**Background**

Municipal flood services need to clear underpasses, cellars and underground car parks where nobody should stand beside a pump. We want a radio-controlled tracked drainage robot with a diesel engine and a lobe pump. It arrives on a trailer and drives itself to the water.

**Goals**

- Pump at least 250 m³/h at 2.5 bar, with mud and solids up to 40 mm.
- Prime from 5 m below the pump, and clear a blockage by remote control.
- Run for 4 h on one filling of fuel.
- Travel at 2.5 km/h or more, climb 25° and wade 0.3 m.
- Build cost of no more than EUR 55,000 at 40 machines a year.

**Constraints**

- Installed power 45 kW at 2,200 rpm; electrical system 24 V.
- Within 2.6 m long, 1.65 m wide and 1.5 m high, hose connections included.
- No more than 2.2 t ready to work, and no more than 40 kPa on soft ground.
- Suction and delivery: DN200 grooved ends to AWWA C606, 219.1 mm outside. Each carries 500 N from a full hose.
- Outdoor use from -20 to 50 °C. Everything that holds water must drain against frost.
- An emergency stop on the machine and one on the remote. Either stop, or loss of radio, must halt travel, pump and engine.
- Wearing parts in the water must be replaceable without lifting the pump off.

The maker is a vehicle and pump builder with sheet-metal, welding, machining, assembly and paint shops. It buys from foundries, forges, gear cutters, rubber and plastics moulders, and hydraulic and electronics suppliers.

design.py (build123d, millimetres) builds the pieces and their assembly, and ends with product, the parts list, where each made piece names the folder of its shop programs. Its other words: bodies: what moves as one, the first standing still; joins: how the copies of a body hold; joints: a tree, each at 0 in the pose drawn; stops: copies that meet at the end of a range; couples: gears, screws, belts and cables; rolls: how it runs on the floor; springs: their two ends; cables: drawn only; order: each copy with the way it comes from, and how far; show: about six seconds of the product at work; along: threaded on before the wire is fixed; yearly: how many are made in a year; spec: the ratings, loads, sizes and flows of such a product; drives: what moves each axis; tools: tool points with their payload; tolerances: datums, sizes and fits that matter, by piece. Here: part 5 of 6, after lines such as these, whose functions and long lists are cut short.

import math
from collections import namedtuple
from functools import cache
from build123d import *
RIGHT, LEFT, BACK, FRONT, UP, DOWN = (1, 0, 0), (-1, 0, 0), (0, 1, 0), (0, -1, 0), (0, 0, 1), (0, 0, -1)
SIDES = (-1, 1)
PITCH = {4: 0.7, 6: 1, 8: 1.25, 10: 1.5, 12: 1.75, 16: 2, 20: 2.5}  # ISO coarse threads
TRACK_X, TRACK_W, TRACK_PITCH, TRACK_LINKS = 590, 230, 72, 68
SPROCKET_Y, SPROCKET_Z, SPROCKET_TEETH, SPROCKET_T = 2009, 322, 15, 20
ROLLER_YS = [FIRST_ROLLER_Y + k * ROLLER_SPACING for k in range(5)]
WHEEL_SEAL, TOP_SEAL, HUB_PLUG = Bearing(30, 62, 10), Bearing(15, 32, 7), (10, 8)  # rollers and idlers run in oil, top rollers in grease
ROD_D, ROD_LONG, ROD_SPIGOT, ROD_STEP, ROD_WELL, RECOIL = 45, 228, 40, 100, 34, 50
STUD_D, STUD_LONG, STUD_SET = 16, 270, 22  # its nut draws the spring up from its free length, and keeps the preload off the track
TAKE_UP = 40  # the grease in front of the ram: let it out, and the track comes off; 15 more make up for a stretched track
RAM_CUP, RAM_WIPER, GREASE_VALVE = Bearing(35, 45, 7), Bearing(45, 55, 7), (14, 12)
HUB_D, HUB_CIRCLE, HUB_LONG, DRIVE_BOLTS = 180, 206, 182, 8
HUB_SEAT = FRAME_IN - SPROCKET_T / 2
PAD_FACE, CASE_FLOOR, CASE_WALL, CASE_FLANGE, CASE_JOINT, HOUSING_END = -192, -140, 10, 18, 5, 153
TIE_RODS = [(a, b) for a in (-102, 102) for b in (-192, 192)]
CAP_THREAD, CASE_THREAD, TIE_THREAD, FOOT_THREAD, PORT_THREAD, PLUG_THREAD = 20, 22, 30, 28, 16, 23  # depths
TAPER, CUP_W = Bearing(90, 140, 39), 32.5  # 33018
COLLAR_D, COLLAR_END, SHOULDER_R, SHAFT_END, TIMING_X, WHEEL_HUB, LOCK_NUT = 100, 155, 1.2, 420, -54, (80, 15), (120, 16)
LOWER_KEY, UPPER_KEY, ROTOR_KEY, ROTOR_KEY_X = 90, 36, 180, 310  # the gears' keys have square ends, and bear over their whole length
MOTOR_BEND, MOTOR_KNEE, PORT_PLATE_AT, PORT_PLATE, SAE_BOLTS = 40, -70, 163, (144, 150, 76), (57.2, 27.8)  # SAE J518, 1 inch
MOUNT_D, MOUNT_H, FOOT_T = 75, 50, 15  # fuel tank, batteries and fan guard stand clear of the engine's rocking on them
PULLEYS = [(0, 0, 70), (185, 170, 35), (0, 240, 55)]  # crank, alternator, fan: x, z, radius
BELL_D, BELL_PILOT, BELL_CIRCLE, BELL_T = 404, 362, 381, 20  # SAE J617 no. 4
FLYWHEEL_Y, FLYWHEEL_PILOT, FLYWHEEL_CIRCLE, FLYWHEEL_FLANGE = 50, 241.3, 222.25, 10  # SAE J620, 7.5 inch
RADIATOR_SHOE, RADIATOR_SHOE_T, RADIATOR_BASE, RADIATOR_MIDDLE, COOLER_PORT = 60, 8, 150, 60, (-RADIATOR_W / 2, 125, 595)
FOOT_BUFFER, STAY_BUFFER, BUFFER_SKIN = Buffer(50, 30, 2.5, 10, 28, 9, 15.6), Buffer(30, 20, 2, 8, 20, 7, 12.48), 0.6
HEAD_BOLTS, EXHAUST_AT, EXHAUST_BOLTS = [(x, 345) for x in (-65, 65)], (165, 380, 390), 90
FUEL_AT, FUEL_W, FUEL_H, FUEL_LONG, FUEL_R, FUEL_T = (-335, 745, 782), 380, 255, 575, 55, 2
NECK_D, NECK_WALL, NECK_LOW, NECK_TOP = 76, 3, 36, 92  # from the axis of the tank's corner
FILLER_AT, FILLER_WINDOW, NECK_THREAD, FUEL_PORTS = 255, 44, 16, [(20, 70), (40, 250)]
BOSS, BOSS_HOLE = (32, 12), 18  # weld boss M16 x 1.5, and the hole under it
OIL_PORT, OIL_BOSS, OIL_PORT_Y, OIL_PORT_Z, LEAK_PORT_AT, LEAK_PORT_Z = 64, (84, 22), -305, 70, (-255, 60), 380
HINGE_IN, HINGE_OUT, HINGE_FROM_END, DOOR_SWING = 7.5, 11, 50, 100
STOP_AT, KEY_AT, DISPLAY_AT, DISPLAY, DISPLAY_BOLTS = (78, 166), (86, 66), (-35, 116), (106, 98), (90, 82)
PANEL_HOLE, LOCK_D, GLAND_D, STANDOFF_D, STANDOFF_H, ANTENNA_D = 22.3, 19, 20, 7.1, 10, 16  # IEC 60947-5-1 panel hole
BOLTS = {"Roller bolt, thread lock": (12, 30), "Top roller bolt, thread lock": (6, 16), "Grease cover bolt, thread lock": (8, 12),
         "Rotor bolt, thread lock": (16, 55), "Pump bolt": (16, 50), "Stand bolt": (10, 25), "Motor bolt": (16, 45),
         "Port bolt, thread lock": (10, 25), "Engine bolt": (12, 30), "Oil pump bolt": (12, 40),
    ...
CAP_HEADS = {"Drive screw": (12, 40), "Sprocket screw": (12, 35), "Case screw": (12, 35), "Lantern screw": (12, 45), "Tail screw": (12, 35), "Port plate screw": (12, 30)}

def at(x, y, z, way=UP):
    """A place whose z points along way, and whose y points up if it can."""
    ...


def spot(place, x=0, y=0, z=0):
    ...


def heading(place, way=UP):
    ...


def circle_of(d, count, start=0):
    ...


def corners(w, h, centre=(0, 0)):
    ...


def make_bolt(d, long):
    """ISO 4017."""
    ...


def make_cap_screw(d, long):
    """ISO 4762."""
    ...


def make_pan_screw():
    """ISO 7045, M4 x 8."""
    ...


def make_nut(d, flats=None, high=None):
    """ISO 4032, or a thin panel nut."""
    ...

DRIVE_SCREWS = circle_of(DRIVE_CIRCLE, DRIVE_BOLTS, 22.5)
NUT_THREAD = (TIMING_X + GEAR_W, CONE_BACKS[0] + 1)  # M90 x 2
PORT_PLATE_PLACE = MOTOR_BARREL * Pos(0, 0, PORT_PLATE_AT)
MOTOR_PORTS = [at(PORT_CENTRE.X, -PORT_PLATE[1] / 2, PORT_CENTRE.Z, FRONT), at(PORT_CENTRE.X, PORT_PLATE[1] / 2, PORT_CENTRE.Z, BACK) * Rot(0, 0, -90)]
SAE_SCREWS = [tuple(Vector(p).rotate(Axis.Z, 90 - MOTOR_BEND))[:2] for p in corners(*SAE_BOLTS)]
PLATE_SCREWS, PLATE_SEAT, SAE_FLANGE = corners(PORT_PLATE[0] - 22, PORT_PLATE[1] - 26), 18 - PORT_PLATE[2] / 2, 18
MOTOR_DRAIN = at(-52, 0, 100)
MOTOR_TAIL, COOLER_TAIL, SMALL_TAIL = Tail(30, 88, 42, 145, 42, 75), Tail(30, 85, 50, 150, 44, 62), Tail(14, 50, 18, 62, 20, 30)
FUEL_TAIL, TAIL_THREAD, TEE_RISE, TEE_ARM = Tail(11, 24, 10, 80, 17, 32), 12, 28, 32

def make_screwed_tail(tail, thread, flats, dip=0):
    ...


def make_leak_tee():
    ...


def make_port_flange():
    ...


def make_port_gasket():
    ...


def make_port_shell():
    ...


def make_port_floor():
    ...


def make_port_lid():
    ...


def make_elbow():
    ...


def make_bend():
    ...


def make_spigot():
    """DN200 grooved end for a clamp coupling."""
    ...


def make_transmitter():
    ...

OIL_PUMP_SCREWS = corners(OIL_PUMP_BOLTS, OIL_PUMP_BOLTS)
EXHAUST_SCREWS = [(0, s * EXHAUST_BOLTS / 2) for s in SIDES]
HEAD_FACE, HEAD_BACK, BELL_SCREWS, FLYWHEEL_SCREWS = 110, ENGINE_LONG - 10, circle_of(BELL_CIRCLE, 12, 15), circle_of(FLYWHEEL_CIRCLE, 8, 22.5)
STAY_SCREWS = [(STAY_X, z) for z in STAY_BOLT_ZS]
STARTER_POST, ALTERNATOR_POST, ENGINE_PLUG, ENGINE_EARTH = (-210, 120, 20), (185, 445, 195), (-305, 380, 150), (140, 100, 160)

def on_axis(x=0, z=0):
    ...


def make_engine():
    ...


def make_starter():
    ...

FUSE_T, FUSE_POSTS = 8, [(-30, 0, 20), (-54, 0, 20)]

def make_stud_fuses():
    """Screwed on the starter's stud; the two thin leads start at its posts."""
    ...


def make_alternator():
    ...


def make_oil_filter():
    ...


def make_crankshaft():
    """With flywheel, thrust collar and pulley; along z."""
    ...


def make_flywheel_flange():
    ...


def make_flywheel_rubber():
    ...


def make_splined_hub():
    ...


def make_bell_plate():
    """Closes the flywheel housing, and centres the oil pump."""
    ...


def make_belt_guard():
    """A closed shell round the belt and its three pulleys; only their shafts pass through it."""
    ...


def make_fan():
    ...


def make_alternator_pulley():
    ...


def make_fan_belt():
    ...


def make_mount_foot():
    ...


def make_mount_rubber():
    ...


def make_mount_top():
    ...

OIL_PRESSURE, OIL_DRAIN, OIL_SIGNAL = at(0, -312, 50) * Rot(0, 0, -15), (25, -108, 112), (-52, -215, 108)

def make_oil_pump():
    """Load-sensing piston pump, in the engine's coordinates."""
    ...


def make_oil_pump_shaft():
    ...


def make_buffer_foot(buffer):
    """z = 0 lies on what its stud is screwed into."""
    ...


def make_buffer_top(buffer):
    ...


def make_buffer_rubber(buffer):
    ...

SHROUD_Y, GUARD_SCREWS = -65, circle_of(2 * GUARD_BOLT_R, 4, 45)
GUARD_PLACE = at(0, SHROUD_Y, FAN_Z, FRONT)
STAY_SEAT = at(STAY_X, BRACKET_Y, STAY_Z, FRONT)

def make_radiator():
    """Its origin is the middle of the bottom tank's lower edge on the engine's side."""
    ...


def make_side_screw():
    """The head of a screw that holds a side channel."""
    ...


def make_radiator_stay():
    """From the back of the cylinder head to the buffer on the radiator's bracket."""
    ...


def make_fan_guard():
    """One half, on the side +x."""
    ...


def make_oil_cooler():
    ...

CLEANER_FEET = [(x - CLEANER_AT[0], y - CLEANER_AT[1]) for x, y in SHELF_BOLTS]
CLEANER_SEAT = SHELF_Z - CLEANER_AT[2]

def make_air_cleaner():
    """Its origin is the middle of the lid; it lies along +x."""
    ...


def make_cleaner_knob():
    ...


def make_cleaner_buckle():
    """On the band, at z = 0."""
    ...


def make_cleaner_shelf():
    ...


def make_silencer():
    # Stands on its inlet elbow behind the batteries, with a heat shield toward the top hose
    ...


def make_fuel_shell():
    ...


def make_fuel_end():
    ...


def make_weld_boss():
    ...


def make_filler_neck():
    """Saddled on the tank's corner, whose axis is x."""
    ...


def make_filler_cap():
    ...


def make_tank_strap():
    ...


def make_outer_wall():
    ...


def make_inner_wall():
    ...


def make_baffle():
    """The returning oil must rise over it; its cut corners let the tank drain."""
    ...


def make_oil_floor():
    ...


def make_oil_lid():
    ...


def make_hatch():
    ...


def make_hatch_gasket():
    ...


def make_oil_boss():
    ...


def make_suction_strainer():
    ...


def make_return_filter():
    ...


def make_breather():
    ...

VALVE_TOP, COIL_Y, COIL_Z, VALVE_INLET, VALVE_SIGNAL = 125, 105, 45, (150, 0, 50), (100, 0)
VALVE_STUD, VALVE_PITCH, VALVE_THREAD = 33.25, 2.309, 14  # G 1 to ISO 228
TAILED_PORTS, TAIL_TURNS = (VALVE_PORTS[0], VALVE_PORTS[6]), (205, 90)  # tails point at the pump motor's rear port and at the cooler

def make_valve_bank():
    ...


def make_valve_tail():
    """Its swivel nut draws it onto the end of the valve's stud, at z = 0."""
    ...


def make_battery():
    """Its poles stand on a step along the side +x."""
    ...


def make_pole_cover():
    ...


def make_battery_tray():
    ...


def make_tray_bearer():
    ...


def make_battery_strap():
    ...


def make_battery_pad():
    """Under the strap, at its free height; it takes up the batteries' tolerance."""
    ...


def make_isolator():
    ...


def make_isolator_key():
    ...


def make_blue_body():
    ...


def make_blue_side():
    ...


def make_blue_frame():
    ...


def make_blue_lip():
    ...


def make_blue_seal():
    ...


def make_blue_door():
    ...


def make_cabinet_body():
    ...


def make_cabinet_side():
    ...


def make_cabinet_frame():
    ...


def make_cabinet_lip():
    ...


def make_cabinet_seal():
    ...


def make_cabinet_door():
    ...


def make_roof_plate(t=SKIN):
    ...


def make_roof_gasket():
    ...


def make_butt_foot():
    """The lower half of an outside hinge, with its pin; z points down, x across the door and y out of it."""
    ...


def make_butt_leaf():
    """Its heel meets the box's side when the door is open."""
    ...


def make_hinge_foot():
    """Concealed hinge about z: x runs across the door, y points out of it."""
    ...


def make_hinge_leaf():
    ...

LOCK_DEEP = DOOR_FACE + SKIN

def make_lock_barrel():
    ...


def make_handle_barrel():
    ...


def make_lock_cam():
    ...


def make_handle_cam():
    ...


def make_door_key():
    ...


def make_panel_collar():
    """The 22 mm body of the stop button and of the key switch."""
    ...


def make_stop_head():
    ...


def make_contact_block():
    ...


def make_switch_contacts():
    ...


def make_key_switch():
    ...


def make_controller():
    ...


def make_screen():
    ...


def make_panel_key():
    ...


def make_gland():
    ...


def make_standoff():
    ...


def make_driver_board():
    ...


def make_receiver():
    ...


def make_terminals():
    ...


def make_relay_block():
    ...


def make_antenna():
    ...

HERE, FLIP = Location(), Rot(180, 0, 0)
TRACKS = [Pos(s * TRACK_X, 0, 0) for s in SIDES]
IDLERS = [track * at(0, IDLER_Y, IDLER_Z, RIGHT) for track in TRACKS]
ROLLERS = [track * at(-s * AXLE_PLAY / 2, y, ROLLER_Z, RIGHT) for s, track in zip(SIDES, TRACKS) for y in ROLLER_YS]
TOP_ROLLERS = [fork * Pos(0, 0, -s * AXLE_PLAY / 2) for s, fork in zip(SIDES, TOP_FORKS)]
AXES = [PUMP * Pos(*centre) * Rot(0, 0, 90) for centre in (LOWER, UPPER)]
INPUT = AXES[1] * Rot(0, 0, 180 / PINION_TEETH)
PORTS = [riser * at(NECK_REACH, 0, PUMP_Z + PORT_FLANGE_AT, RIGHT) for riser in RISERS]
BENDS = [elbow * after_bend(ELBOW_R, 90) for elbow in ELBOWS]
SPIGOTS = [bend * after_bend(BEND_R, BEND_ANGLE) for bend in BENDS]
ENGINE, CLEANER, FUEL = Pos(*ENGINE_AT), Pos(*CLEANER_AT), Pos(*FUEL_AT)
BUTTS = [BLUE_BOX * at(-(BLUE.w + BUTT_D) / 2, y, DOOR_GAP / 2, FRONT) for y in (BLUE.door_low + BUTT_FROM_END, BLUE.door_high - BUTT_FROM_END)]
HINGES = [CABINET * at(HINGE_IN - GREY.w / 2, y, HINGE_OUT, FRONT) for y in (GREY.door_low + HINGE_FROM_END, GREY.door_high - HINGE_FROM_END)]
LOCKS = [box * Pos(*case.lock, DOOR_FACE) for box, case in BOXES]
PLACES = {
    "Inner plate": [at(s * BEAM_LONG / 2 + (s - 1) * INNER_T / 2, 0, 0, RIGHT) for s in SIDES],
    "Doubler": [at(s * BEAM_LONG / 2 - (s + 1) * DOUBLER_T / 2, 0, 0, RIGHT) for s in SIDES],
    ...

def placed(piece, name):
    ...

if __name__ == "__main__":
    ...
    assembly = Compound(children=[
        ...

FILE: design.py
        *placed(make_cap_screw(*CAP_HEADS["Tail screw"]), "Tail screw"),  # Tail screw
        *placed(make_screwed_tail(SMALL_TAIL, 16, 22), "Drain tail"),  # Drain tail
        *placed(make_port_flange(), "Port flange"),  # Port flange
        *placed(make_port_gasket(), "Port gasket"),  # Port gasket
        *placed(make_port_floor(), "Port floor"),  # Port floor
        *placed(make_port_shell(), "Port shell"),  # Port shell
        *placed(make_port_lid(), "Port lid"),  # Port lid
        *placed(make_elbow(), "Elbow"),  # Elbow
        *placed(make_bend(), "Bend"),  # Bend
        *placed(make_spigot(), "Spigot"),  # Spigot
        *placed(make_bolt(*BOLTS["Port bolt, thread lock"]), "Port bolt, thread lock"),  # Port bolt, thread lock
        *placed(make_weld_boss(), "Port boss"),  # Port boss
        *placed(make_transmitter(), "Pressure transmitter"),  # Pressure transmitter
        *placed(make_mount_foot(), "Mount foot"),  # Mount foot
        *placed(make_mount_rubber(), "Mount rubber"),  # Mount rubber
        *placed(make_mount_top(), "Mount top"),  # Mount top
        *placed(make_engine(), "Engine"),  # Engine
        *placed(make_starter(), "Starter"),  # Starter
        *placed(make_stud_fuses(), "Stud fuses"),  # Stud fuses
        *placed(make_alternator(), "Alternator"),  # Alternator
        *placed(make_oil_filter(), "Oil filter"),  # Oil filter
        *placed(make_crankshaft(), "Crankshaft"),  # Crankshaft
        *placed(make_belt_guard(), "Belt guard"),  # Belt guard
        *placed(make_flywheel_flange(), "Flywheel flange"),  # Flywheel flange
        *placed(make_flywheel_rubber(), "Flywheel rubber"),  # Flywheel rubber
        *placed(make_splined_hub(), "Splined hub"),  # Splined hub
        *placed(make_bolt(*BOLTS["Flywheel bolt, thread lock"]), "Flywheel bolt, thread lock"),  # Flywheel bolt, thread lock
        *placed(make_bell_plate(), "Bell plate"),  # Bell plate
        *placed(make_bolt(*BOLTS["Bell bolt"]), "Bell bolt"),  # Bell bolt
        *placed(make_alternator_pulley(), "Alternator pulley"),  # Alternator pulley
        *placed(make_fan(), "Fan"),  # Fan
        *placed(make_fan_belt(), "Fan belt"),  # Fan belt
        *placed(make_bolt(*BOLTS["Engine bolt"]), "Engine bolt"),  # Engine bolt
        *placed(make_oil_pump(), "Oil pump"),  # Oil pump
        *placed(make_oil_pump_shaft(), "Oil pump shaft"),  # Oil pump shaft
        *placed(make_bolt(*BOLTS["Oil pump bolt"]), "Oil pump bolt"),  # Oil pump bolt
        *placed(make_radiator(), "Radiator"),  # Radiator
        *placed(make_oil_cooler(), "Oil cooler"),  # Oil cooler
        *placed(make_fan_guard(), "Fan guard"),  # Fan guard
        *placed(make_bolt(*BOLTS["Guard bolt, thread lock"]), "Guard bolt, thread lock"),  # Guard bolt, thread lock
        *placed(make_screwed_tail(COOLER_TAIL, 33, 41), "Cooler tail"),  # Cooler tail
        *placed(make_side_screw(), "Side screw"),  # Side screw
        *placed(make_buffer_foot(FOOT_BUFFER), "Buffer foot"),  # Buffer foot
        *placed(make_buffer_rubber(FOOT_BUFFER), "Buffer rubber"),  # Buffer rubber
        *placed(make_buffer_top(FOOT_BUFFER), "Buffer top"),  # Buffer top
        *placed(make_bolt(*BOLTS["Radiator bolt, thread lock"]), "Radiator bolt, thread lock"),  # Radiator bolt, thread lock
        *placed(make_buffer_foot(STAY_BUFFER), "Stay buffer foot"),  # Stay buffer foot
        *placed(make_buffer_rubber(STAY_BUFFER), "Stay buffer rubber"),  # Stay buffer rubber
        *placed(make_buffer_top(STAY_BUFFER), "Stay buffer top"),  # Stay buffer top
        *placed(make_radiator_stay(), "Radiator stay"),  # Radiator stay
        *placed(make_bolt(*BOLTS["Stay bolt, thread lock"]), "Stay bolt, thread lock"),  # Stay bolt, thread lock
        *placed(make_bolt(*BOLTS["Foot bolt, thread lock"]), "Foot bolt, thread lock"),  # Foot bolt, thread lock
        *placed(make_cleaner_shelf(), "Cleaner shelf"),  # Cleaner shelf
        *placed(make_bolt(*BOLTS["Shelf bolt, thread lock"]), "Shelf bolt, thread lock"),  # Shelf bolt, thread lock
        *placed(make_air_cleaner(), "Air cleaner"),  # Air cleaner
        *placed(make_cleaner_knob(), "Cleaner knob"),  # Cleaner knob
        *placed(make_cleaner_buckle(), "Cleaner buckle"),  # Cleaner buckle
        *placed(make_bolt(*BOLTS["Cleaner bolt, thread lock"]), "Cleaner bolt, thread lock"),  # Cleaner bolt, thread lock
        *placed(make_silencer(), "Silencer"),  # Silencer
        *placed(make_bolt(*BOLTS["Silencer bolt"]), "Silencer bolt"),  # Silencer bolt
        *placed(make_fuel_shell(), "Fuel shell"),  # Fuel shell
        *placed(make_fuel_end(), "Fuel end"),  # Fuel end
        *placed(make_weld_boss(), "Fuel boss"),  # Fuel boss
        *placed(make_filler_neck(), "Filler neck"),  # Filler neck
        *placed(make_filler_cap(), "Filler cap"),  # Filler cap
        *placed(make_screwed_tail(FUEL_TAIL, 16, 19, FUEL_H), "Fuel tail"),  # Fuel tail
        *placed(make_tank_strap(), "Tank strap"),  # Tank strap
        *placed(make_bolt(*BOLTS["Strap bolt, thread lock"]), "Strap bolt, thread lock"),  # Strap bolt, thread lock
        *placed(make_oil_floor(), "Oil floor"),  # Oil floor
        *placed(make_outer_wall(), "Outer wall"),  # Outer wall
        *placed(make_inner_wall(), "Inner wall"),  # Inner wall
        *placed(make_baffle(), "Baffle"),  # Baffle
        *placed(make_oil_lid(), "Oil lid"),  # Oil lid
        *placed(make_tray_bearer(), "Tray bearer"),  # Tray bearer
        *placed(make_hatch_gasket(), "Hatch gasket"),  # Hatch gasket
        *placed(make_hatch(), "Hatch"),  # Hatch
        *placed(make_bolt(*BOLTS["Hatch bolt, thread sealant"]), "Hatch bolt, thread sealant"),  # Hatch bolt, thread sealant
        *placed(make_oil_boss(), "Oil boss"),  # Oil boss
        *placed(make_weld_boss(), "Leak boss"),  # Leak boss
        *placed(make_leak_tee(), "Leak tee"),  # Leak tee
        *placed(make_suction_strainer(), "Suction strainer"),  # Suction strainer
        *placed(make_return_filter(), "Return filter"),  # Return filter
        *placed(make_bolt(*BOLTS["Filter bolt, thread sealant"]), "Filter bolt, thread sealant"),  # Filter bolt, thread sealant
        *placed(make_breather(), "Breather"),  # Breather
        *placed(make_valve_bank(), "Valve bank"),  # Valve bank
        *placed(make_bolt(*BOLTS["Valve bolt"]), "Valve bolt"),  # Valve bolt
        *placed(make_valve_tail(), "Valve tail"),  # Valve tail
        *placed(make_battery_tray(), "Battery tray"),  # Battery tray
        *placed(make_bolt(*BOLTS["Tray bolt, thread lock"]), "Tray bolt, thread lock"),  # Tray bolt, thread lock
        *placed(make_isolator(), "Isolator"),  # Isolator
        *placed(make_isolator_key(), "Isolator key"),  # Isolator key
        *placed(make_bolt(*BOLTS["Isolator bolt"]), "Isolator bolt"),  # Isolator bolt
        *placed(make_battery(), "Battery"),  # Battery
        *placed(make_pole_cover(), "Pole cover"),  # Pole cover
        *placed(make_battery_strap(), "Battery strap"),  # Battery strap
        *placed(make_battery_pad(), "Battery pad"),  # Battery pad
        *placed(make_blue_body(), "Blue body"),  # Blue body
        *placed(make_blue_side(), "Blue side"),  # Blue side
        *placed(make_blue_frame(), "Blue frame"),  # Blue frame
        *placed(make_blue_lip(), "Blue lip"),  # Blue lip
        *placed(make_blue_seal(), "Blue seal"),  # Blue seal
        *placed(make_blue_door(), "Blue door"),  # Blue door
        *placed(make_cabinet_body(), "Cabinet body"),  # Cabinet body
        *placed(make_cabinet_side(), "Cabinet side"),  # Cabinet side
        *placed(make_cabinet_frame(), "Cabinet frame"),  # Cabinet frame
        *placed(make_cabinet_lip(), "Cabinet lip"),  # Cabinet lip
        *placed(make_cabinet_seal(), "Cabinet seal"),  # Cabinet seal
        *placed(make_cabinet_door(), "Cabinet door"),  # Cabinet door
        *placed(make_bolt(*BOLTS["Box bolt, thread lock"]), "Box bolt, thread lock"),  # Box bolt, thread lock
        *placed(make_roof_gasket(), "Roof gasket"),  # Roof gasket
        *placed(make_roof_plate(), "Roof plate"),  # Roof plate
        *placed(make_butt_foot(), "Butt foot"),  # Butt foot
        *placed(make_butt_leaf(), "Butt leaf"),  # Butt leaf
        *placed(make_hinge_foot(), "Hinge foot"),  # Hinge foot
        *placed(make_hinge_leaf(), "Hinge leaf"),  # Hinge leaf
        *placed(make_lock_barrel(), "Lock barrel"),  # Lock barrel
        *placed(make_lock_cam(), "Lock cam"),  # Lock cam
        *placed(make_door_key(), "Door key"),  # Door key
        *placed(make_handle_barrel(), "Handle barrel"),  # Handle barrel
        *placed(make_handle_cam(), "Handle cam"),  # Handle cam
        *placed(make_nut(LOCK_D, 22, 4), "Lock ring"),  # Lock ring
        *placed(make_panel_collar(), "Stop button"),  # Stop button
        *placed(make_stop_head(), "Stop button head"),  # Stop button head
        *placed(make_contact_block(), "Stop contacts"),  # Stop contacts
        *placed(make_key_switch(), "Key switch"),  # Key switch
        *placed(make_switch_contacts(), "Switch contacts"),  # Switch contacts
        *placed(make_nut(22, 27, 5), "Panel ring"),  # Panel ring
        *placed(make_controller(), "Engine controller"),  # Engine controller
        *placed(make_screen(), "Screen"),  # Screen
        *placed(make_panel_key(), "Panel key"),  # Panel key
        *placed(make_gland(), "Gland"),  # Gland
        *placed(make_nut(GLAND_D, 24, 5), "Gland nut"),  # Gland nut
        *placed(make_standoff(), "Standoff"),  # Standoff
        *placed(make_relay_block(), "Relay block"),  # Relay block
        *placed(make_driver_board(), "Driver board"),  # Driver board
        *placed(make_receiver(), "Radio receiver"),  # Radio receiver
        *placed(make_terminals(), "Terminal block"),  # Terminal block
        *placed(make_pan_screw(), "Panel screw"),  # Panel screw
        *placed(make_antenna(), "Antenna"),  # Antenna
        *placed(make_nut(ANTENNA_D, 20, 4), "Antenna nut"),  # Antenna nut
    ])


def of(name, *numbers):
    """The copies of a piece: all of them, or those with these numbers."""
    return [f"{name}-{k}" for k in numbers or range(1, len(PLACES[name]) + 1)]


def every(*names):
    return [copy for name in names for copy in of(name)]


def share(k, parts, *names):
    """The k-th (from 0) of so many equal shares of each piece's copies."""
    return [copy for name in names for i, copy in enumerate(of(name)) if i * parts // len(PLACES[name]) == k]


def made(material, finish, *names):
    return {name: {"folder": name.lower().replace(" ", "_"), "material": material, "finish": finish} for name in names}


def unit(bought, parts, **words):
    """A bought unit; parts gives (material, finish, grams, threads...) for each of its pieces."""
    return {name: {"bought": bought, "material": material, "finish": finish, "grams": grams, **({"threads": sum(threads, [])} if threads else {}), **words}
            for name, (material, finish, grams, *threads) in parts.items()}


def tapped(d, spots, z0, z1, place=HERE, pitch=None, male=False):
    return [{"male": male, "d": d, "pitch": pitch or PITCH[d], "from": spot(place, *p, z0), "to": spot(place, *p, z1)} for p in spots]


def stud(d, pitch, long):
    return tapped(d, [(0, 0)], 0, -long, pitch=pitch, male=True)


def nut(d, pitch, high):
    return tapped(d, [(0, 0)], 0, high, pitch=pitch)


def buffer_unit(name, buffer, grams):
    d, high, _, thread, long, deep, _ = buffer
    return unit(f"rubber buffer mount {d} x {high} M{thread}, stud {long} mm and tapped hole",
                {f"{name} foot": (STEEL, ZINC, grams[0], stud(thread, PITCH[thread], long)), f"{name} rubber": ("rubber NR", RUBBER, grams[1]),
                 f"{name} top": (STEEL, ZINC, grams[2], tapped(thread, [(0, 0)], high, high - deep))})


BLACK, ORANGE, GREY_PAINT, BLUE_PAINT, CREAM, RED = "#1a1a1c paint", "#f08a2c paint", "#6f7476 paint", "#9cc8d0 paint", "#c9c6bd paint", "#d2232a paint"
STEEL, ZINC, PLASTIC, RED_PLASTIC, RUBBER = "steel", "zinc steel", "black plastic", "#d2232a plastic", "black rubber"
TANK_PAINT = "#2b2c30 paint"
S235, DC01, C45, IRON = "mild steel S235", "steel DC01", "steel C45", "cast iron"
DIESEL = "four-cylinder diesel engine 45 kW at 2200 rpm, 24 V, with starter, alternator, fuel pump and filter, governor, stop solenoid, senders and belt guard"

PIECES = {
    **made(S235, BLACK, "Inner plate", "Doubler", "Near outer plate", "Far outer plate", "Bulkhead", "End plate", "Rail", "Roller lug", "Cross beam", "Runner", "Deck",
           "Pad", "Pump pad", "Valve pad", "Stand base", "Stand lid", "Radiator post", "Box post", "Radiator pad", "Post cap", "Tank post", "Tank bearer", "Cabinet post",
           "Cabinet plate", "Yoke plate", "Yoke rod", "Yoke arm", "Grease cover", "Motor plate", "Stand top", "Stand post", "Stand plate", "Cleaner shelf", "Oil floor",
           "Outer wall", "Oil lid", "Oil boss", "Battery tray"),
    **made(S235, TANK_PAINT, "Fuel shell", "Fuel end", "Filler neck"),
    **{name: {"folder": "weld_boss", "material": S235, "finish": finish} for name, finish in (("Fuel boss", TANK_PAINT), ("Leak boss", BLACK), ("Port boss", ORANGE))},
    **made(S235, BLACK, "Tank strap", "Battery strap", "Stand shim"),
    **made(C45, BLACK, "Roller", "Top roller", "Sprocket"),
    **made(C45, "blackened steel", "Roller axle", "Top axle", "Idler axle", "Adjuster", "Bearing spacer", "Outer spacer"),
    **made(C45, "chrome", "Ram"),
    **made("spring steel", BLACK, "Recoil spring"),
    **made("ductile iron", BLACK, "Idler"),
    **made("ductile iron", "blackened steel", "Rotor core"),
    **made("rubber NBR", RUBBER, "Rotor coat", "Port gasket"),
    **made(IRON, ORANGE, "Bearing housing", "Gear case", "Casing half"),
    **made(S235, ORANGE, "Seal housing", "Front cover", "Seal cap", "Port flange", "Port floor", "Port shell", "Port lid"),
    **made("wear steel 450 HB", ORANGE, "Wear plate"),
    **made(S235, GREY_PAINT, "Lantern ring", "Lantern tube"),
    **made("alloy steel 42CrMo4", "blackened steel", "Lower shaft", "Upper shaft"),
    **made("case-hardening steel 16MnCr5", "blackened steel", "Pinion shaft", "Timing gear", "Gear wheel"),
    **made("stainless steel 304", "stainless steel", "Rotor washer", "Rotor shim"),
    **made(S235, "#8c7654 paint", "Spigot"),
    **made(DC01, BLUE_PAINT, "Blue body", "Blue side", "Blue frame", "Blue lip"),
    **made(DC01, "#41464b paint", "Blue door"),
    **made(DC01, CREAM, "Cabinet body", "Cabinet side", "Cabinet frame", "Cabinet lip", "Cabinet door"),
    **made(S235, BLACK, "Stone guard", "Inner wall", "Baffle", "Hatch", "Tray bearer", "Radiator stay"),
    **made(DC01, CREAM, "Roof plate"),
    **made("rubber NBR", RUBBER, "Hatch gasket", "Roof gasket"),
    **made("FR4", "#1f6b3a plastic", "Driver board"),
    **{name: {"bought": f"ISO4017 M{d}x{long}"} for name, (d, long) in BOLTS.items()},
    **{name: {"bought": f"ISO4762 M{d}x{long}"} for name, (d, long) in CAP_HEADS.items()},
    **{name: {"bought": size} for name, size in {"Panel screw": "ISO7045 M4x8", "Tie rod": "ROD M20x370", "Tie nut": "ISO4032 M20", "Ram clip": "DIN6799 12",
                                                 "Recoil stud, thread lock": f"ROD M{STUD_D}x{STUD_LONG}", "Recoil nut": f"ISO7040 M{STUD_D}",
                                                 "Dowel": "ISO2338 10x30", "Long dowel": "ISO2338 10x70", "Short dowel": "ISO2338 10x24",
                                                 "Standoff": "STANDOFF M4x10"}.items()},
    **unit("deep groove ball bearing 6002-2RS C3, 15 x 32 x 9", {"Top bearing inner ring": (STEEL, STEEL, 10), "Top bearing outer ring": (STEEL, STEEL, 20)}),
    **unit("deep groove ball bearing 6206 C3, 30 x 62 x 16", {"Wheel bearing inner ring": (STEEL, STEEL, 70), "Wheel bearing outer ring": (STEEL, STEEL, 130)}),
    **unit("deep groove ball bearing 6308 C3, 40 x 90 x 23", {"Input bearing inner ring": (STEEL, STEEL, 210), "Input bearing outer ring": (STEEL, STEEL, 420)}),
    **unit("cylindrical roller bearing NJ206 E C3, 30 x 62 x 16", {"Idler bearing inner ring": (STEEL, STEEL, 55), "Idler bearing outer ring": (STEEL, STEEL, 150)}),
    **unit("cylindrical roller bearing NU308 E, 40 x 90 x 23", {"Pinion bearing inner ring": (STEEL, STEEL, 155), "Pinion bearing outer ring": (STEEL, STEEL, 500)}),
    **unit("taper roller bearing 33018, 90 x 140 x 39", {"Taper cup": (STEEL, STEEL, 640), "Taper cone": (STEEL, STEEL, 1560)}),
    **unit("bore circlip DIN 472 62 x 2, groove 65 x 2.15", {"Wheel circlip": ("spring steel", "blackened steel", 14)}, flexible=True),
    **unit("bore circlip DIN 472 32 x 1.2, groove 33.7 x 1.3", {"Top circlip": ("spring steel", "blackened steel", 2.5)}, flexible=True),
    **unit("shaft circlip DIN 471 50 x 2, groove 47 x 2.15", {"Gear circlip": ("spring steel", "blackened steel", 11)}, flexible=True),
    **unit("shaft circlip DIN 471 40 x 1.75, groove 37.5 x 1.85", {"Input circlip": ("spring steel", "blackened steel", 6)}, flexible=True),
    **unit(f"square-ended parallel key DIN6885 B 14 x 9 x {LOWER_KEY}, steel C45", {"Lower key": (STEEL, STEEL, 89)}),
    **unit(f"square-ended parallel key DIN6885 B 14 x 9 x {UPPER_KEY}, steel C45", {"Upper key": (STEEL, STEEL, 36)}),
    **unit(f"parallel key DIN6885 A 20 x 12 x {ROTOR_KEY}, steel C45", {"Rotor key": (STEEL, STEEL, 331)}),
    **unit("cassette shaft seal 30 x 62 x 10, nbr, for oil against mud", {"Wheel seal": ("rubber NBR", RUBBER, 45)}),
    **unit("rotary shaft seal 15 x 32 x 7, type AS, nbr", {"Top seal": ("rubber NBR", RUBBER, 6)}),
    **unit("taper screw plug DIN906 M10x1, steel, hexagon socket 5", {"Wheel plug": (STEEL, ZINC, 4, stud(HUB_PLUG[0], 1, HUB_PLUG[1]))}),
    **unit("thick washer DIN 7349, 13 x 30 x 6", {"Roller washer": (STEEL, "blackened steel", 27)}),
    **unit("thick washer DIN 7349, 6.4 x 17 x 3", {"Top washer": (STEEL, "blackened steel", 4.6)}),
    **unit("slotted spring pin ISO 8752, 6 x 36", {"Axle pin": ("spring steel", "blackened steel", 5)}),
    **unit("hydraulic u-cup seal 35 x 45 x 7, polyurethane, 400 bar", {"Ram seal": ("TPU 93 shore a", "#2a5caa rubber", 4.2)}),
    **unit("metal-cased rod wiper 45 x 55 x 7, nbr", {"Ram wiper": ("rubber NBR", RUBBER, 14)}),
    **unit("parallel key DIN6885 A 10 x 8 x 45, steel C45", {"Input key": (STEEL, STEEL, 27)}),
    **unit("bearing lock nut KM18, M90 x 2, with locking insert", {"Lock nut": (STEEL, STEEL, 590, nut(TAPER.bore, 2, LOCK_NUT[1]))}),
    **unit("rotary shaft seal 40 x 62 x 7, type A, nbr", {"Input seal": ("rubber NBR", RUBBER, 18)}),
    **unit("rotary shaft seal 100 x 140 x 13, type AS, nbr", {"Lip seal": ("rubber NBR", RUBBER, 150)}),
    **unit("O-ring 370 x 3, NBR 70", {"Wet seal": ("rubber NBR", RUBBER, 10)}),
    **unit("cartridge mechanical seal for lobe pumps, 80 x 125 x 44, silicon carbide faces, with springs and O-rings",
           {"Seal cartridge": ("stainless steel 316", "stainless steel", 950), "Seal sleeve": ("stainless steel 316", "stainless steel", 1040)}),
    **unit("bonded seal M16, 16.7 x 24 x 1.5, stainless and nitrile", {"Bonded seal": ("stainless steel 316", "stainless steel", 2.2)}),
    **unit("lifting eye bolt M16 x 20, 700 kg, painted with the pump", {"Eye bolt": (STEEL, ORANGE, 265, stud(16, 2, 20))}),
    **unit("track adjuster valve M14x1.5 with grease nipple and bleed slot, 400 bar", {"Grease valve": (STEEL, ZINC, 36, stud(GREASE_VALVE[0], 1.5, GREASE_VALVE[1]))}),
    **unit("screw plug M16x1.5 with captive NBR seal, hexagon head 17", {"Small plug": (STEEL, ZINC, 42, stud(16, 1.5, 12))}),
    **unit("filler and vent plug M16x1.5 with captive NBR seal", {"Quench vent": ("brass", "brass", 60, stud(16, 1.5, 12))}),
    **unit("oil sight glass M16x1.5 with captive NBR seal", {"Sight glass": ("brass", "brass", 35, stud(16, 1.5, 10))}),
    **unit("drain plug M24x1.5 with captive NBR seal, hexagon head 22", {"Drain plug": (STEEL, ZINC, 95, stud(24, 1.5, 14))}),
    **unit("screw plug M24x1.5 with captive NBR seal, hexagon head 22", {"Oil plug": (STEEL, ZINC, 95, stud(24, 1.5, 14))}),
    **unit("taper screw plug DIN 909 M16x1.5, hexagon head 10, painted with the pump", {"Case plug": (STEEL, ORANGE, 21, stud(16, 1.5, 10))}),
    **unit("gearbox filler and vent plug M24x1.5 with captive NBR seal", {"Vent plug": ("brass", "brass", 120, stud(24, 1.5, 14))}),
    **unit(f"rubber track {TRACK_W} x {TRACK_PITCH} x {TRACK_LINKS}, endless belt with steel links and cords", {"Track": ("rubber", "#2e2e2e rubber", 62000)},
           flexible=True),
    **unit("hydraulic final drive 2000 N m: piston motor 16 cc at 220 bar, planetary reducer 45:1, spring-applied brake 3150 N m at the hub",
           {"Drive case": ("ductile iron", BLACK, 22000, tapped(12, DRIVE_SCREWS, 0, 16)),
            "Drive hub": (STEEL, BLACK, 20000, tapped(12, circle_of(HUB_CIRCLE, DRIVE_BOLTS), HUB_SEAT, HUB_SEAT - 16))}),
    **unit("jaw coupling size 48, 310 N m, bores 38 and 40", {"Pump hub": (IRON, "blackened steel", 2300), "Spider": ("TPU", RED_PLASTIC, 110),
                                                              "Motor hub": (IRON, "blackened steel", 2250)}),
    **unit("bent-axis hydraulic motor 107 cc, 350 bar, flange ISO 3019-2 180 B4",
           {"Pump motor": (IRON, "#3f4a48 paint", 21000, tapped(16, [(0, 0)], 0, -14, MOTOR_DRAIN, 1.5),
                           tapped(12, PLATE_SCREWS, -PORT_PLATE[2] / 2, -PORT_PLATE[2] / 2 - 16, PORT_PLATE_PLACE)),
            "Port plate": ("ductile iron", "#a9aaa4 paint", 9000, *[tapped(12, SAE_SCREWS, 0, -20, port) for port in MOTOR_PORTS]), "Motor shaft": (STEEL, STEEL, 2000)}),
    **unit("hose tail DN25, 90 degrees, SAE 1 inch flange", {"Motor tail": (STEEL, ZINC, 1400)}),
    **unit("hose tail DN10, 90 degrees, M16x1.5", {"Drain tail": (STEEL, ZINC, 130, stud(16, 1.5, TAIL_THREAD))}),
    **unit("hose tee DN10, M16x1.5", {"Leak tee": (STEEL, ZINC, 120, stud(16, 1.5, TAIL_THREAD))}),
    **unit("hose tail DN25, 90 degrees, M33x2", {"Cooler tail": (STEEL, ZINC, 750, stud(33, 2, TAIL_THREAD))}),
    **unit("fuel pick-up DN8, 90 degrees, M16x1.5, with dip tube", {"Fuel tail": (STEEL, ZINC, 150, stud(16, 1.5, TAIL_THREAD))}),
    **unit("butt-weld pipe elbow DN200, 90 degrees, short radius, 219 x 6", {"Elbow": (S235, ORANGE, 10500)}),
    **unit("butt-weld pipe bend DN200, 22.5 degrees, long radius, 219 x 6", {"Bend": (S235, ORANGE, 4000)}),
    **unit("pressure transmitter -1 to 5 bar, 4 to 20 mA, M16x1.5", {"Pressure transmitter": ("stainless steel 316", "stainless steel", 110, stud(16, 1.5, BOSS[1]))}),
    **unit("rubber engine mount 75 x 50, M12, 55 Shore A, 290 kg",
           {"Mount foot": (STEEL, ZINC, 115, stud(12, 1.75, 13)), "Mount rubber": ("rubber NR", RUBBER, 200),
            "Mount top": (STEEL, ZINC, 140, tapped(12, [(0, 0)], MOUNT_H, MOUNT_H - 17))}),
    **unit(DIESEL, {"Engine": (IRON, RED, 175000, tapped(10, BELL_SCREWS, BELL_T, BELL_T + 25, on_axis()), tapped(10, HEAD_BOLTS, 0, -20, at(0, HEAD_FACE, 0, FRONT)),
                               tapped(10, STAY_SCREWS, 0, 20, at(0, HEAD_BACK, 0, FRONT)), tapped(10, EXHAUST_SCREWS, 0, -18, Pos(*EXHAUST_AT))),
                    "Starter": (STEEL, BLACK, 5500, tapped(10, [(0, 0)], -10, 0, at(*STARTER_POST, FRONT), male=True)), "Alternator": ("aluminium", "aluminium", 4500),
                    "Oil filter": (STEEL, "#e8e6df paint", 700), "Belt guard": (DC01, BLACK, 1900),
                    "Crankshaft": (STEEL, "blackened steel", 34000, tapped(8, FLYWHEEL_SCREWS, FLYWHEEL_Y, FLYWHEEL_Y + 20)),
                    "Alternator pulley": (STEEL, ZINC, 500), "Fan": ("PA6-GF30", PLASTIC, 1800)}),
    **unit("stud-mounted fuse holder M10 with 30 A and 50 A fuses", {"Stud fuses": ("PA6", PLASTIC, 70, nut(10, 1.5, FUSE_T))}),
    **unit("V-belt A, 13 x 8, inside length 1030", {"Fan belt": ("rubber", RUBBER, 120)}, flexible=True),
    **unit("elastic flywheel coupling SAE 7.5 inch, 400 N m, hub splined SAE C 14 teeth",
           {"Flywheel flange": ("aluminium", "aluminium", 770), "Flywheel rubber": ("rubber NR", RUBBER, 540), "Splined hub": (STEEL, "blackened steel", 840)}),

    **unit("pump mounting plate, SAE 4 housing to SAE C four-bolt flange", {"Bell plate": (IRON, RED, 16500, tapped(12, OIL_PUMP_SCREWS, 0, BELL_T))}),
    **unit("load-sensing piston pump 110 cc, 280 bar, with power limiter, SAE C, splined shaft",
           {"Oil pump": (IRON, BLACK, 46000, tapped(12, SAE_SCREWS, 0, -20, OIL_PRESSURE)), "Oil pump shaft": (STEEL, STEEL, 1050)}),
    **unit("engine radiator with shroud and oil cooler, 45 + 15 kW",
           {"Radiator": ("aluminium", BLACK, 21000, tapped(8, GUARD_SCREWS, 0, -14, GUARD_PLACE), tapped(8, [(0, 0)], 0, -STAY_BUFFER.stud - 3, STAY_SEAT)),
            "Oil cooler": ("aluminium", BLACK, 11000, tapped(33, [(0, 0)], 0, -14, at(*COOLER_PORT, LEFT), 2)), "Side screw": (STEEL, ZINC, 9)}),
    **buffer_unit("Buffer", FOOT_BUFFER, (54.5, 55, 42.4)),
    **buffer_unit("Stay buffer", STAY_BUFFER, (19, 12, 15)),
    **unit("half of a wire guard for a 420 fan", {"Fan guard": (STEEL, BLACK, 450)}),
    **unit("dry air cleaner 190 x 355 with rain cap and bands", {"Air cleaner": (STEEL, BLACK, 4200, tapped(8, CLEANER_FEET, CLEANER_SEAT, CLEANER_SEAT + 16)),
                                                                 "Cleaner knob": ("PA6", RED_PLASTIC, 60), "Cleaner buckle": (STEEL, ZINC, 50)}),
    **unit("exhaust silencer 140 x 300 with inlet elbow, heat shield and tail pipe", {"Silencer": (STEEL, BLACK, 5900)}),
    **unit("vented fuel cap M76x2 with gasket", {"Filler cap": ("PA6", PLASTIC, 180, tapped(NECK_D, [(0, 0)], 79, NECK_TOP, pitch=2))}),
    **unit("tank-wall suction strainer 250 l/min, 125 micron, M64x2, with hose stub DN63", {"Suction strainer": (STEEL, ZINC, 850, stud(OIL_PORT, 2, 20))}),
    **unit("tank-top return filter 250 l/min, 10 micron", {"Return filter": ("aluminium", "aluminium", 2400)}),
    **unit("tank breather M16x1.5 with dipstick", {"Breather": ("PA6", PLASTIC, 70, stud(16, 1.5, 8))}),
    **unit("load-sensing proportional valve, three sections, six coils 24 V 0.8 A, relief valves at 280 bar and, on the pump's section, 110 bar",
           {"Valve bank": (IRON, "#55595c paint", 19000, tapped(VALVE_STUD, TAILED_PORTS, VALVE_TOP - VALVE_THREAD - 3, VALVE_TOP, pitch=VALVE_PITCH, male=True))}),
    **unit("hose tail DN25, 90 degrees, G 1 swivel", {"Valve tail": (STEEL, ZINC, 650, nut(VALVE_STUD, VALVE_PITCH, -VALVE_THREAD))}),
    **unit("lead-acid starter battery 12 V 45 Ah, EN 50342 L1, 207 x 175 x 190", {"Battery": ("PP", PLASTIC, 12000)}),
    **unit("self-adhesive cellular rubber strip 30 x 10, 180 long", {"Battery pad": ("foam", RUBBER, 9)}),
    **unit("battery terminal with cover", {"Pole cover": ("PVC", RED_PLASTIC, 70)}),
    **unit("battery isolator switch 24 V 250 A with 250 A slow fuse", {"Isolator": ("PA6", PLASTIC, 220, tapped(8, [(0, s * 30) for s in SIDES], 0, 10)),
                                                                       "Isolator key": ("PA6", RED_PLASTIC, 20)}),
    **unit("weld-on barrel hinge 10 x 50 with stop, 100 degrees", {"Butt foot": (STEEL, ZINC, 19), "Butt leaf": (STEEL, ZINC, 13)}),
    **unit("concealed weld-on cabinet hinge, 100 degrees", {"Hinge foot": (STEEL, ZINC, 22), "Hinge leaf": (STEEL, ZINC, 14)}),
    **unit("self-adhesive foam sealing strip 10 x 6, 1 m", {"Blue seal": ("foam", RUBBER, 8)}),
    **unit("self-adhesive foam sealing strip 10 x 6, 1.2 m", {"Cabinet seal": ("foam", RUBBER, 9)}),
    **unit("cam lock M19x1 with two keys", {"Lock barrel": ("zinc", "chrome", 32, stud(LOCK_D, 1, LOCK_DEEP - 1)), "Lock cam": ("zinc", "chrome", 36),
                                       "Door key": ("brass", "chrome", 16)}),
    **unit("cabinet handle lock M19x1", {"Handle barrel": ("zinc", "chrome", 90, stud(LOCK_D, 1, LOCK_DEEP - 1)), "Handle cam": ("zinc", "chrome", 40)}),
    **unit("thin nut M19x1", {"Lock ring": (STEEL, ZINC, 4, nut(LOCK_D, 1, 4))}),
    **unit("emergency stop button 22 mm, 40 mm head, twist release, 2 NC",
           {"Stop button": ("zinc", "chrome", 40, stud(22, 1.5, 13)), "Stop button head": ("PA6", RED_PLASTIC, 15), "Stop contacts": ("PA6", PLASTIC, 35)}),
    **unit("panel key switch 22 mm, off, run and start, 2 NO", {"Key switch": ("zinc", "chrome", 50, stud(22, 1.5, 13)), "Switch contacts": ("PA6", PLASTIC, 35)}),
    **unit("thin nut M22x1.5", {"Panel ring": ("zinc", ZINC, 8, nut(22, 1.5, 5))}),
    **unit("engine controller with display, 8 to 35 V, 3 W", {"Engine controller": ("ABS", "#24272a plastic", 250, tapped(4, corners(*DISPLAY_BOLTS), 0, 7.5)),
                                                              "Screen": ("PC", "#7f9088 plastic", 4), "Panel key": ("silicone", "#c9c6bd plastic", 1)}),
    **unit("cable gland M20 x 1.5, cable 7 to 13 mm, nylon, IP68", {"Gland": ("PA6", PLASTIC, 9, stud(GLAND_D, 1.5, 9))}),
    **unit("gland lock nut M20 x 1.5, nylon", {"Gland nut": ("PA6", PLASTIC, 2, nut(GLAND_D, 1.5, 5))}),
    **unit("relay and fuse block: start and fuel relays 24 V 40 A, fuses 5, 10 and 20 A", {"Relay block": ("PA6", PLASTIC, 260)}),
    **unit("radio remote control receiver 433 MHz, 24 V 2 W, serial output and two-pole stop relay 10 A", {"Radio receiver": ("ABS", "#3a3d40 plastic", 240)}),
    **unit("terminal block, 14 ways, 4 mm2, 32 A", {"Terminal block": ("PA6", "#9a9c98 plastic", 170)}),
    **unit("puck antenna 433 MHz, M16x1.5", {"Antenna": ("ABS", CREAM, 50, stud(ANTENNA_D, 1.5, 12))}),
    **unit("thin nut M16x1.5", {"Antenna nut": ("brass", "chrome", 5, nut(ANTENNA_D, 1.5, 4))}),
}
for name in ("Elbow", "Bend", "Spigot"):
    PIECES[name]["inside"] = "blackened steel"  # mill scale
PIECES["Rotor bolt, thread lock"].update(material="stainless steel 316", finish="stainless steel")
PIECES["Roller bolt, thread lock"].update(finish="blackened steel")
PIECES["Filler neck"]["threads"] = tapped(NECK_D, [(0, 0)], NECK_TOP - NECK_THREAD, NECK_TOP, pitch=2, male=True)
PIECES["Bearing housing"]["threads"] = tapped(20, TIE_RODS, HOUSING_END, HOUSING_END - TIE_THREAD)
for name in ("Lower shaft", "Upper shaft"):
    PIECES[name]["threads"] = tapped(TAPER.bore, [(0, 0)], *NUT_THREAD, pitch=2, male=True)

# Bodies and joints

SIDE_NAMES, DOOR_NAMES = ("near", "far"), ("blue", "cabinet")
WHEEL_NAMES = [f"{side} idler" for side in SIDE_NAMES] + [f"{side} roller {k + 1}" for side in SIDE_NAMES for k in range(len(ROLLER_YS))]
WHEEL_COPIES, AXLE_COPIES = every("Idler", "Roller"), every("Idler axle", "Roller axle")
INNER_RINGS, OUTER_RINGS = [every(f"Idler bearing {which} ring", f"Wheel bearing {which} ring") for which in ("inner", "outer")]


def pair_of(rings, k):
    """The two that sit in the k-th wheel."""
    return rings[2 * k:2 * k + 2]


BODIES = {
    "chassis": [],
    **{f"{side} sprocket": share(k, 2, "Drive hub", "Sprocket", "Sprocket screw") for k, side in enumerate(SIDE_NAMES)},
    **{f"{side} adjuster": share(k, 2, "Adjuster", "Grease valve", "Ram wiper", "Recoil stud, thread lock", "Recoil nut") for k, side in enumerate(SIDE_NAMES)},
    **{f"{side} yoke": share(k, 2, "Yoke plate", "Yoke rod", "Yoke arm", "Idler axle", "Axle pin", "Recoil spring", "Idler bearing inner ring")
       for k, side in enumerate(SIDE_NAMES)},
    **{name: [WHEEL_COPIES[k], *pair_of(OUTER_RINGS, k), *share(k, len(WHEEL_NAMES), "Wheel circlip", "Wheel seal", "Wheel plug")] for k, name in enumerate(WHEEL_NAMES)},
    **{f"{side} top roller": share(k, 2, "Top roller", "Top bearing outer ring", "Top circlip", "Top seal") for k, side in enumerate(SIDE_NAMES)},
    "crank": every("Crankshaft", "Flywheel flange", "Flywheel rubber", "Splined hub", "Flywheel bolt, thread lock", "Oil pump shaft"),
    "fan": of("Fan"),
    "alternator": of("Alternator pulley"),
    "pump motor": every("Motor shaft", "Motor hub", "Spider", "Pump hub", "Input key", "Pinion shaft", "Input bearing inner ring",
                        "Pinion bearing inner ring", "Bearing spacer", "Input circlip"),
    **{name: share(k, 2, "Lock nut", "Timing gear", "Gear circlip", "Rotor shim", "Seal sleeve", "Rotor key", "Rotor core", "Rotor coat", "Rotor washer",
                   "Bonded seal", "Rotor bolt, thread lock") + of("Taper cone", k + 1, k + 3) + own
       for k, (name, own) in enumerate([("lower rotor", every("Lower shaft", "Lower key", "Gear wheel")), ("upper rotor", every("Upper shaft", "Upper key"))])},
    "blue door": every("Blue door", "Blue seal", "Lock barrel", "Stop button", "Stop button head", "Stop contacts", "Key switch", "Switch contacts", "Panel ring",
                       "Engine controller", "Screen", "Panel key", "Butt leaf") + of("Lock ring", 1) + of("Panel screw", 1, 2, 3, 4),
    "cabinet door": every("Cabinet door", "Cabinet seal", "Handle barrel", "Hinge leaf") + of("Lock ring", 2),
    "blue lock": every("Lock cam", "Door key"),
    "cabinet lock": of("Handle cam"),
}


def hinge(name, place, on="chassis", **words):
    return {"name": name, "type": "hinge", "on": on, "moves": name, "at": spot(place), "axis": heading(place), **words}


def slide(name, place, on, travel, **words):
    return {"name": name, "type": "slide", "on": on, "moves": name, "at": spot(place), "axis": list(BACK), "range": [0, travel], **words}


JOINTS = [
    *[hinge(f"{side} sprocket", track * at(0, SPROCKET_Y, SPROCKET_Z, RIGHT)) for side, track in zip(SIDE_NAMES, TRACKS)],
    *[slide(f"{side} adjuster", place, "chassis", TAKE_UP, holds_by="load") for side, place in zip(SIDE_NAMES, PLACES["Adjuster"])],
    *[slide(f"{side} yoke", place, f"{side} adjuster", RECOIL) for side, place in zip(SIDE_NAMES, IDLERS)],
    *[hinge(f"{side} idler", place, f"{side} yoke") for side, place in zip(SIDE_NAMES, IDLERS)],
    *[hinge(name, place) for name, place in zip(WHEEL_NAMES[2:], ROLLERS)],
    *[hinge(f"{side} top roller", place) for side, place in zip(SIDE_NAMES, TOP_ROLLERS)],
    *[hinge(name, ENGINE * on_axis(x, z)) for name, (x, z, r) in zip(("crank", "alternator", "fan"), PULLEYS)],
    hinge("pump motor", INPUT), hinge("lower rotor", AXES[0]), hinge("upper rotor", AXES[1]),
    *[hinge(f"{name} door", place, range=[0, DOOR_SWING], after={f"{name} lock": 90}, holds_by="hand") for name, place in zip(DOOR_NAMES, (BUTTS[0], HINGES[0]))],
    # The locks turn a quarter between stops inside their barrels; stop button, key switch and isolator move inside their units
    *[hinge(f"{name} lock", LOCKS[k], f"{name} door", holds_by=every(*pair))
      for k, (name, pair) in enumerate(zip(DOOR_NAMES, [("Lock barrel", "Lock cam"), ("Handle barrel", "Handle cam")]))],
]

# Joins


def join(how, copies, onto):
    """Each copy to its equal share of onto; onto may be the longer list."""
    count = max(len(copies), len(onto))
    return [[copies[k * len(copies) // count], onto[k * len(onto) // count], how] for k in range(count)]


def welds(*pairs):
    return [seam for a, b in pairs for seam in join("weld", of(a), of(b))]


OUTER_PLATES = every("Near outer plate", "Far outer plate")
JOINS = [
    *join("weld", OUTER_PLATES, of("Inner plate")), *join("weld", every("Bulkhead"), OUTER_PLATES), *join("weld", of("End plate"), OUTER_PLATES),
         *join("weld", of("Roller lug"), OUTER_PLATES),
    *join("weld", of("Rail", 1, 2, 5, 6), of("Inner plate")), *join("weld", of("Rail", 3, 4, 7, 8), OUTER_PLATES),
    *[[beam, plate, "weld"] for beam in of("Cross beam") for plate in of("Inner plate")],
    *join("weld", every("Runner", "Doubler"), of("Cross beam")[-1:]),
    *join("weld", every("Cross beam", "Runner", "Pump pad", "Valve pad", "Stand base", "Radiator post", "Box post", "Tank post", "Cabinet post", "Pad"), of("Deck")),
    *join("weld", of("Tank post", 1, 3, 2, 4), of("Tank bearer")),
    *join("weld", of("Port boss"), every("Port shell", "Port floor")),
    *welds(("Doubler", "Inner plate"), ("Radiator pad", "Radiator post"), ("Post cap", "Box post"),
           ("Bulkhead", "Inner plate"), ("End plate", "Inner plate"), ("Stand lid", "Stand base"), ("Cabinet plate", "Cabinet post"), ("Yoke arm", "Yoke plate"),
           ("Yoke rod", "Yoke plate"),
           ("Lantern ring", "Lantern tube"), ("Motor plate", "Lantern tube"), ("Stand top", "Motor plate"), ("Stand post", "Stand top"), ("Stand plate", "Stand post"),
           ("Port floor", "Port shell"), ("Port lid", "Port shell"), ("Port flange", "Port shell"), ("Port flange", "Port floor"), ("Port flange", "Port lid"),
           ("Elbow", "Port lid"), ("Bend", "Elbow"), ("Spigot", "Bend"),
           ("Fuel end", "Fuel shell"), ("Fuel boss", "Fuel shell"), ("Filler neck", "Fuel shell"), ("Outer wall", "Inner wall"),
           *[(wall, other) for wall in ("Outer wall", "Inner wall") for other in ("Oil floor", "Baffle", "Oil lid")], ("Baffle", "Oil floor"),
           ("Oil boss", "Inner wall"), ("Leak boss", "Inner wall"), ("Tray bearer", "Oil lid"), ("Hinge foot", "Cabinet frame"), ("Hinge leaf", "Cabinet door"),
           ("Butt leaf", "Blue door"),
           ("Blue side", "Blue body"), ("Blue frame", "Blue body"), ("Blue frame", "Blue side"), ("Cabinet side", "Cabinet body"), ("Cabinet frame", "Cabinet body"),
           ("Cabinet frame", "Cabinet side"), ("Blue lip", "Blue frame"), ("Cabinet lip", "Cabinet frame")),
    *join("weld", of("Butt foot"), of("Blue side", 1)),
    *join("glue", every("Blue seal", "Cabinet seal", "Battery pad"), every("Blue door", "Cabinet door", "Battery strap")),
    *join("press", OUTER_RINGS, WHEEL_COPIES), *join("press", INNER_RINGS, AXLE_COPIES),
    *join("press", of("Top bearing outer ring"), of("Top roller")), *join("press", of("Top bearing inner ring"), of("Top axle")),
    *join("press", of("Wheel seal"), WHEEL_COPIES), *join("press", of("Top seal"), of("Top roller")), *join("press", of("Ram wiper"), of("Adjuster")),
    *join("press", of("Axle pin"), of("Yoke arm")),
    *join("press", of("Taper cup"), of("Bearing housing")), *join("press", of("Taper cone", 1, 3, 2, 4), every("Lower shaft", "Upper shaft")),
    *join("press", every("Input bearing inner ring", "Pinion bearing inner ring"), of("Pinion shaft")),
    # Dowels and seals are sold over size and are drawn at their bores' size; the standoffs clinch themselves into the sheet
    *join("press", of("Dowel", 1, 2) + of("Long dowel"), of("Bearing housing")), *join("press", of("Dowel", 3, 4), of("Casing half", 1)),
    *join("press", of("Short dowel"), of("Casing half", 2)),
    *join("press", of("Lip seal"), of("Bearing housing")), *join("press", of("Input seal"), of("Seal cap")),
    *join("overmould", of("Rotor coat"), of("Rotor core")),
    *join("press", of("Standoff")[:2], of("Blue body")), *join("press", of("Standoff")[2:], of("Cabinet body")),
    *join("clamp", of("Tank strap"), of("Fuel shell")),
    *join("press", of("Pole cover"), of("Battery")),  # each terminal is clamped on its pole by a bolt under the cover
    # Flange sealant closes the machined joints of seal cap, gear case, bearing housing, seal housing and casing halves, and seals the eye bolt
]

# Order of assembly


def put(copies, way=UP, travel=100, **words):
    return {"put": of(copies) if isinstance(copies, str) else copies, "from": list(way), "travel": travel, **words}


def first(*copies):
    return {"put": list(copies)}


def each(name, travel=60, copies=None):
    """Copies that go in along their own z: one step for each direction."""
    ways = {}
    for copy, place in zip(of(name), PLACES[name]):
        if copy in (copies or of(name)):
            ways.setdefault(tuple(v + 0.0 for v in heading(place)), []).append(copy)
    return [put(together, way, travel) for way, together in ways.items()]


def singly(name, travel, copies=None):
    return [step for copy in copies or of(name) for step in each(name, travel, [copy])]


def built(name, steps, way=UP, travel=100, **words):
    """A group that is built aside, and then put in."""
    return [{"group": name, "steps": steps}, put([f"@{name}"], way, travel, **words)]


def wheel_steps(wheel, axle, kind, k, count):
    rings = (INNER_RINGS, OUTER_RINGS) if kind == "Wheel" else (of("Top bearing inner ring"), of("Top bearing outer ring"))
    inner, outer = [pair_of(copies, k) for copies in rings]
    clip, seal = [share(k, count, f"{kind} {part}") for part in ("circlip", "seal")]
    fittings = [step for e, way in enumerate((LEFT, RIGHT)) for step in (put([inner[e], outer[e]], way, 70), put([clip[e]], way, 50), put([seal[e]], way, 45))]
    return [first(wheel), put([axle], RIGHT, 180), *fittings, *([put(of("Wheel plug", k + 1), UP, 12)] if kind == "Wheel" else [])]


def frame_steps():
    steps = [first(*of("Cross beam"))]
    for k, s in enumerate(SIDES):
        out = (s, 0, 0)
        steps += [put(of("Inner plate", k + 1), out), put(of("Bulkhead", k + 1), out), put(of("Rail", 4 * k + 1, 4 * k + 2), out), put([OUTER_PLATES[k]], out, 200),
                  put(of("Rail", 4 * k + 3, 4 * k + 4), FRONT, 360), put(of("End plate", k + 1), BACK, 300), put(share(k, 2, "Roller lug"))]
    return steps + [put("Doubler", BACK, 200), put("Runner", BACK), put("Deck", UP, 200),
                    put(every("Pump pad", "Valve pad", "Stand base", "Radiator post", "Box post", "Tank post", "Cabinet post", "Pad")),
                    put(every("Stand lid", "Post cap", "Tank bearer", "Cabinet plate", "Radiator pad"))]


def track_steps(k):
    side, out, count = SIDE_NAMES[k], (SIDES[k], 0, 0), len(WHEEL_NAMES)
    mine = lambda *names: share(k, 2, *names)
    adjuster = [first(*mine("Adjuster")), put(mine("Recoil stud, thread lock"), FRONT, 150), put(mine("Ram wiper"), BACK, 20)]
    recoil = [first(*mine("Yoke plate")), put(mine("Yoke rod"), BACK, 30), put(mine("Yoke arm"), FRONT, 40), put(mine("Recoil spring"), BACK, 240),
              *built(f"{side} adjuster", adjuster, BACK, 330), put(mine("Recoil nut"), FRONT, 140),
              *built(f"{side} ram", [first(*mine("Ram")), {"put": mine("Ram seal"), "in_place": "opened"}], BACK, 80),  # stretched over the ram's nose
              *built(WHEEL_NAMES[k], wheel_steps(WHEEL_COPIES[k], AXLE_COPIES[k], "Wheel", k, count), FRONT, 200), put(mine("Axle pin"), UP, 40)]
    steps = [*built(f"{side} recoil unit", recoil, FRONT, 880), put(mine("Ram clip"), DOWN, 220), put(mine("Grease valve"), out, 45)]
    for w in range(2 + k * len(ROLLER_YS), 2 + (k + 1) * len(ROLLER_YS)):
        steps += built(WHEEL_NAMES[w], wheel_steps(WHEEL_COPIES[w], AXLE_COPIES[w], "Wheel", w, count), DOWN, 120)
    steps += built(f"{side} top roller", wheel_steps(*mine("Top roller", "Top axle"), "Top", k, 2))
    steps += built(f"{side} final drive", [first(*mine("Drive case", "Drive hub"))], out, 200)
    return steps + [put(mine("Sprocket"), out, 140), put(mine("Grease cover"), out, 20)]


def shaft_steps(k):
    shaft = every("Lower shaft", "Upper shaft")[k]
    return built(f"shaft {k + 1}", [first(shaft), put(of("Taper cone", k + 3), LEFT, 280)], RIGHT, 300)


def pump_steps():
    input_shaft = [first(*of("Pinion shaft")), put(every("Pinion bearing inner ring", "Pinion bearing outer ring"), LEFT, 200),
                   put(every("Bearing spacer", "Outer spacer"), LEFT, 180), put(every("Input bearing inner ring", "Input bearing outer ring"), LEFT, 160),
                   put("Input circlip", LEFT, 140)]
    steps = [first(*of("Bearing housing")), *each("Taper cup", 60), *shaft_steps(0), *shaft_steps(1), put(of("Taper cone", 1, 2), LEFT, 170), put("Lock nut", LEFT, 130),
             put(every("Lower key", "Upper key"), UP, 15), *[put([gear], LEFT, 120) for gear in of("Timing gear")], put("Gear wheel", LEFT, 70),
             put("Gear circlip", LEFT, 70), put(of("Dowel", 1, 2), LEFT, 30), put("Gear case", LEFT, 130), *each("Case screw", 40),
             *built("input shaft", input_shaft, LEFT, 140),
             *built("seal cap", [first(*of("Seal cap")), put("Input seal", RIGHT, 30)], LEFT, 130), *each("Input key", 15), put("Pump hub", LEFT, 70),
             put("Spider", LEFT, 40),
             put("Lip seal", RIGHT, 290), put("Long dowel", RIGHT, 30), put("Rotor shim", RIGHT, 280),
             *built("seal housing", [first(*of("Seal housing")), put(of("Wet seal", 1), RIGHT, 20), *each("Quench vent", 20), *each("Sight glass", 20),
                                     put(of("Small plug", 1), DOWN, 20)], RIGHT, 280),
             *[put(share(k, 2, "Seal cartridge", "Seal sleeve"), RIGHT, 280) for k in (0, 1)], put(of("Wear plate", 1), RIGHT, 240), put("Rotor key", UP, 15),
             *built("casing half", [first(*of("Casing half", 1)), put(of("Wet seal", 2), LEFT, 20)], RIGHT, 240), put(of("Dowel", 3, 4), RIGHT, 30),
             put(of("Casing half", 2), RIGHT, 120), put(of("Drain plug", 1, 2), DOWN, 20)]
    for k in (1, 3, 2, 4):
        steps += built(f"rotor {k}", [first(*of("Rotor core", k)), {"put": of("Rotor coat", k), "in_place": "poured"}], RIGHT, 260)
    return steps + [put("Rotor washer", RIGHT, 30), put("Bonded seal", RIGHT, 10), *each("Rotor bolt, thread lock"), put(of("Wet seal", 3), RIGHT, 20),
                    put("Short dowel", RIGHT, 30), put(of("Wear plate", 2), RIGHT, 40),
                    *built("front cover", [first(*of("Front cover")), put(of("Wet seal", 4), LEFT, 20)], RIGHT, 40), *each("Tie rod", 380), *each("Tie nut", 40),
                    *each("Oil plug", 30), *each("Case plug", 20), *each("Vent plug", 30), *each("Eye bolt", 40)]


def gooseneck_steps(k):
    mine, away = (lambda *names: share(k, 2, *names)), (0, SIDES[k], 0)
    weldment = [first(*mine("Port shell")), put(mine("Port floor"), DOWN), put(mine("Port lid")), put(mine("Port flange"), heading(PORTS[k])), put(mine("Elbow")),
                put(mine("Bend"), heading(BENDS[k])), put(mine("Spigot"), heading(SPIGOTS[k])), *each("Port boss", 20, of("Port boss", k + 1, k + 3)),
                *each("Pressure transmitter", 20, mine("Pressure transmitter")), put(of("Small plug", k + 2), DOWN, 20)]
    return [put(mine("Port gasket"), away, 20), *built(f"gooseneck {k + 1}", weldment, away, 20), *singly("Port bolt, thread lock", 26, mine("Port bolt, thread lock"))]
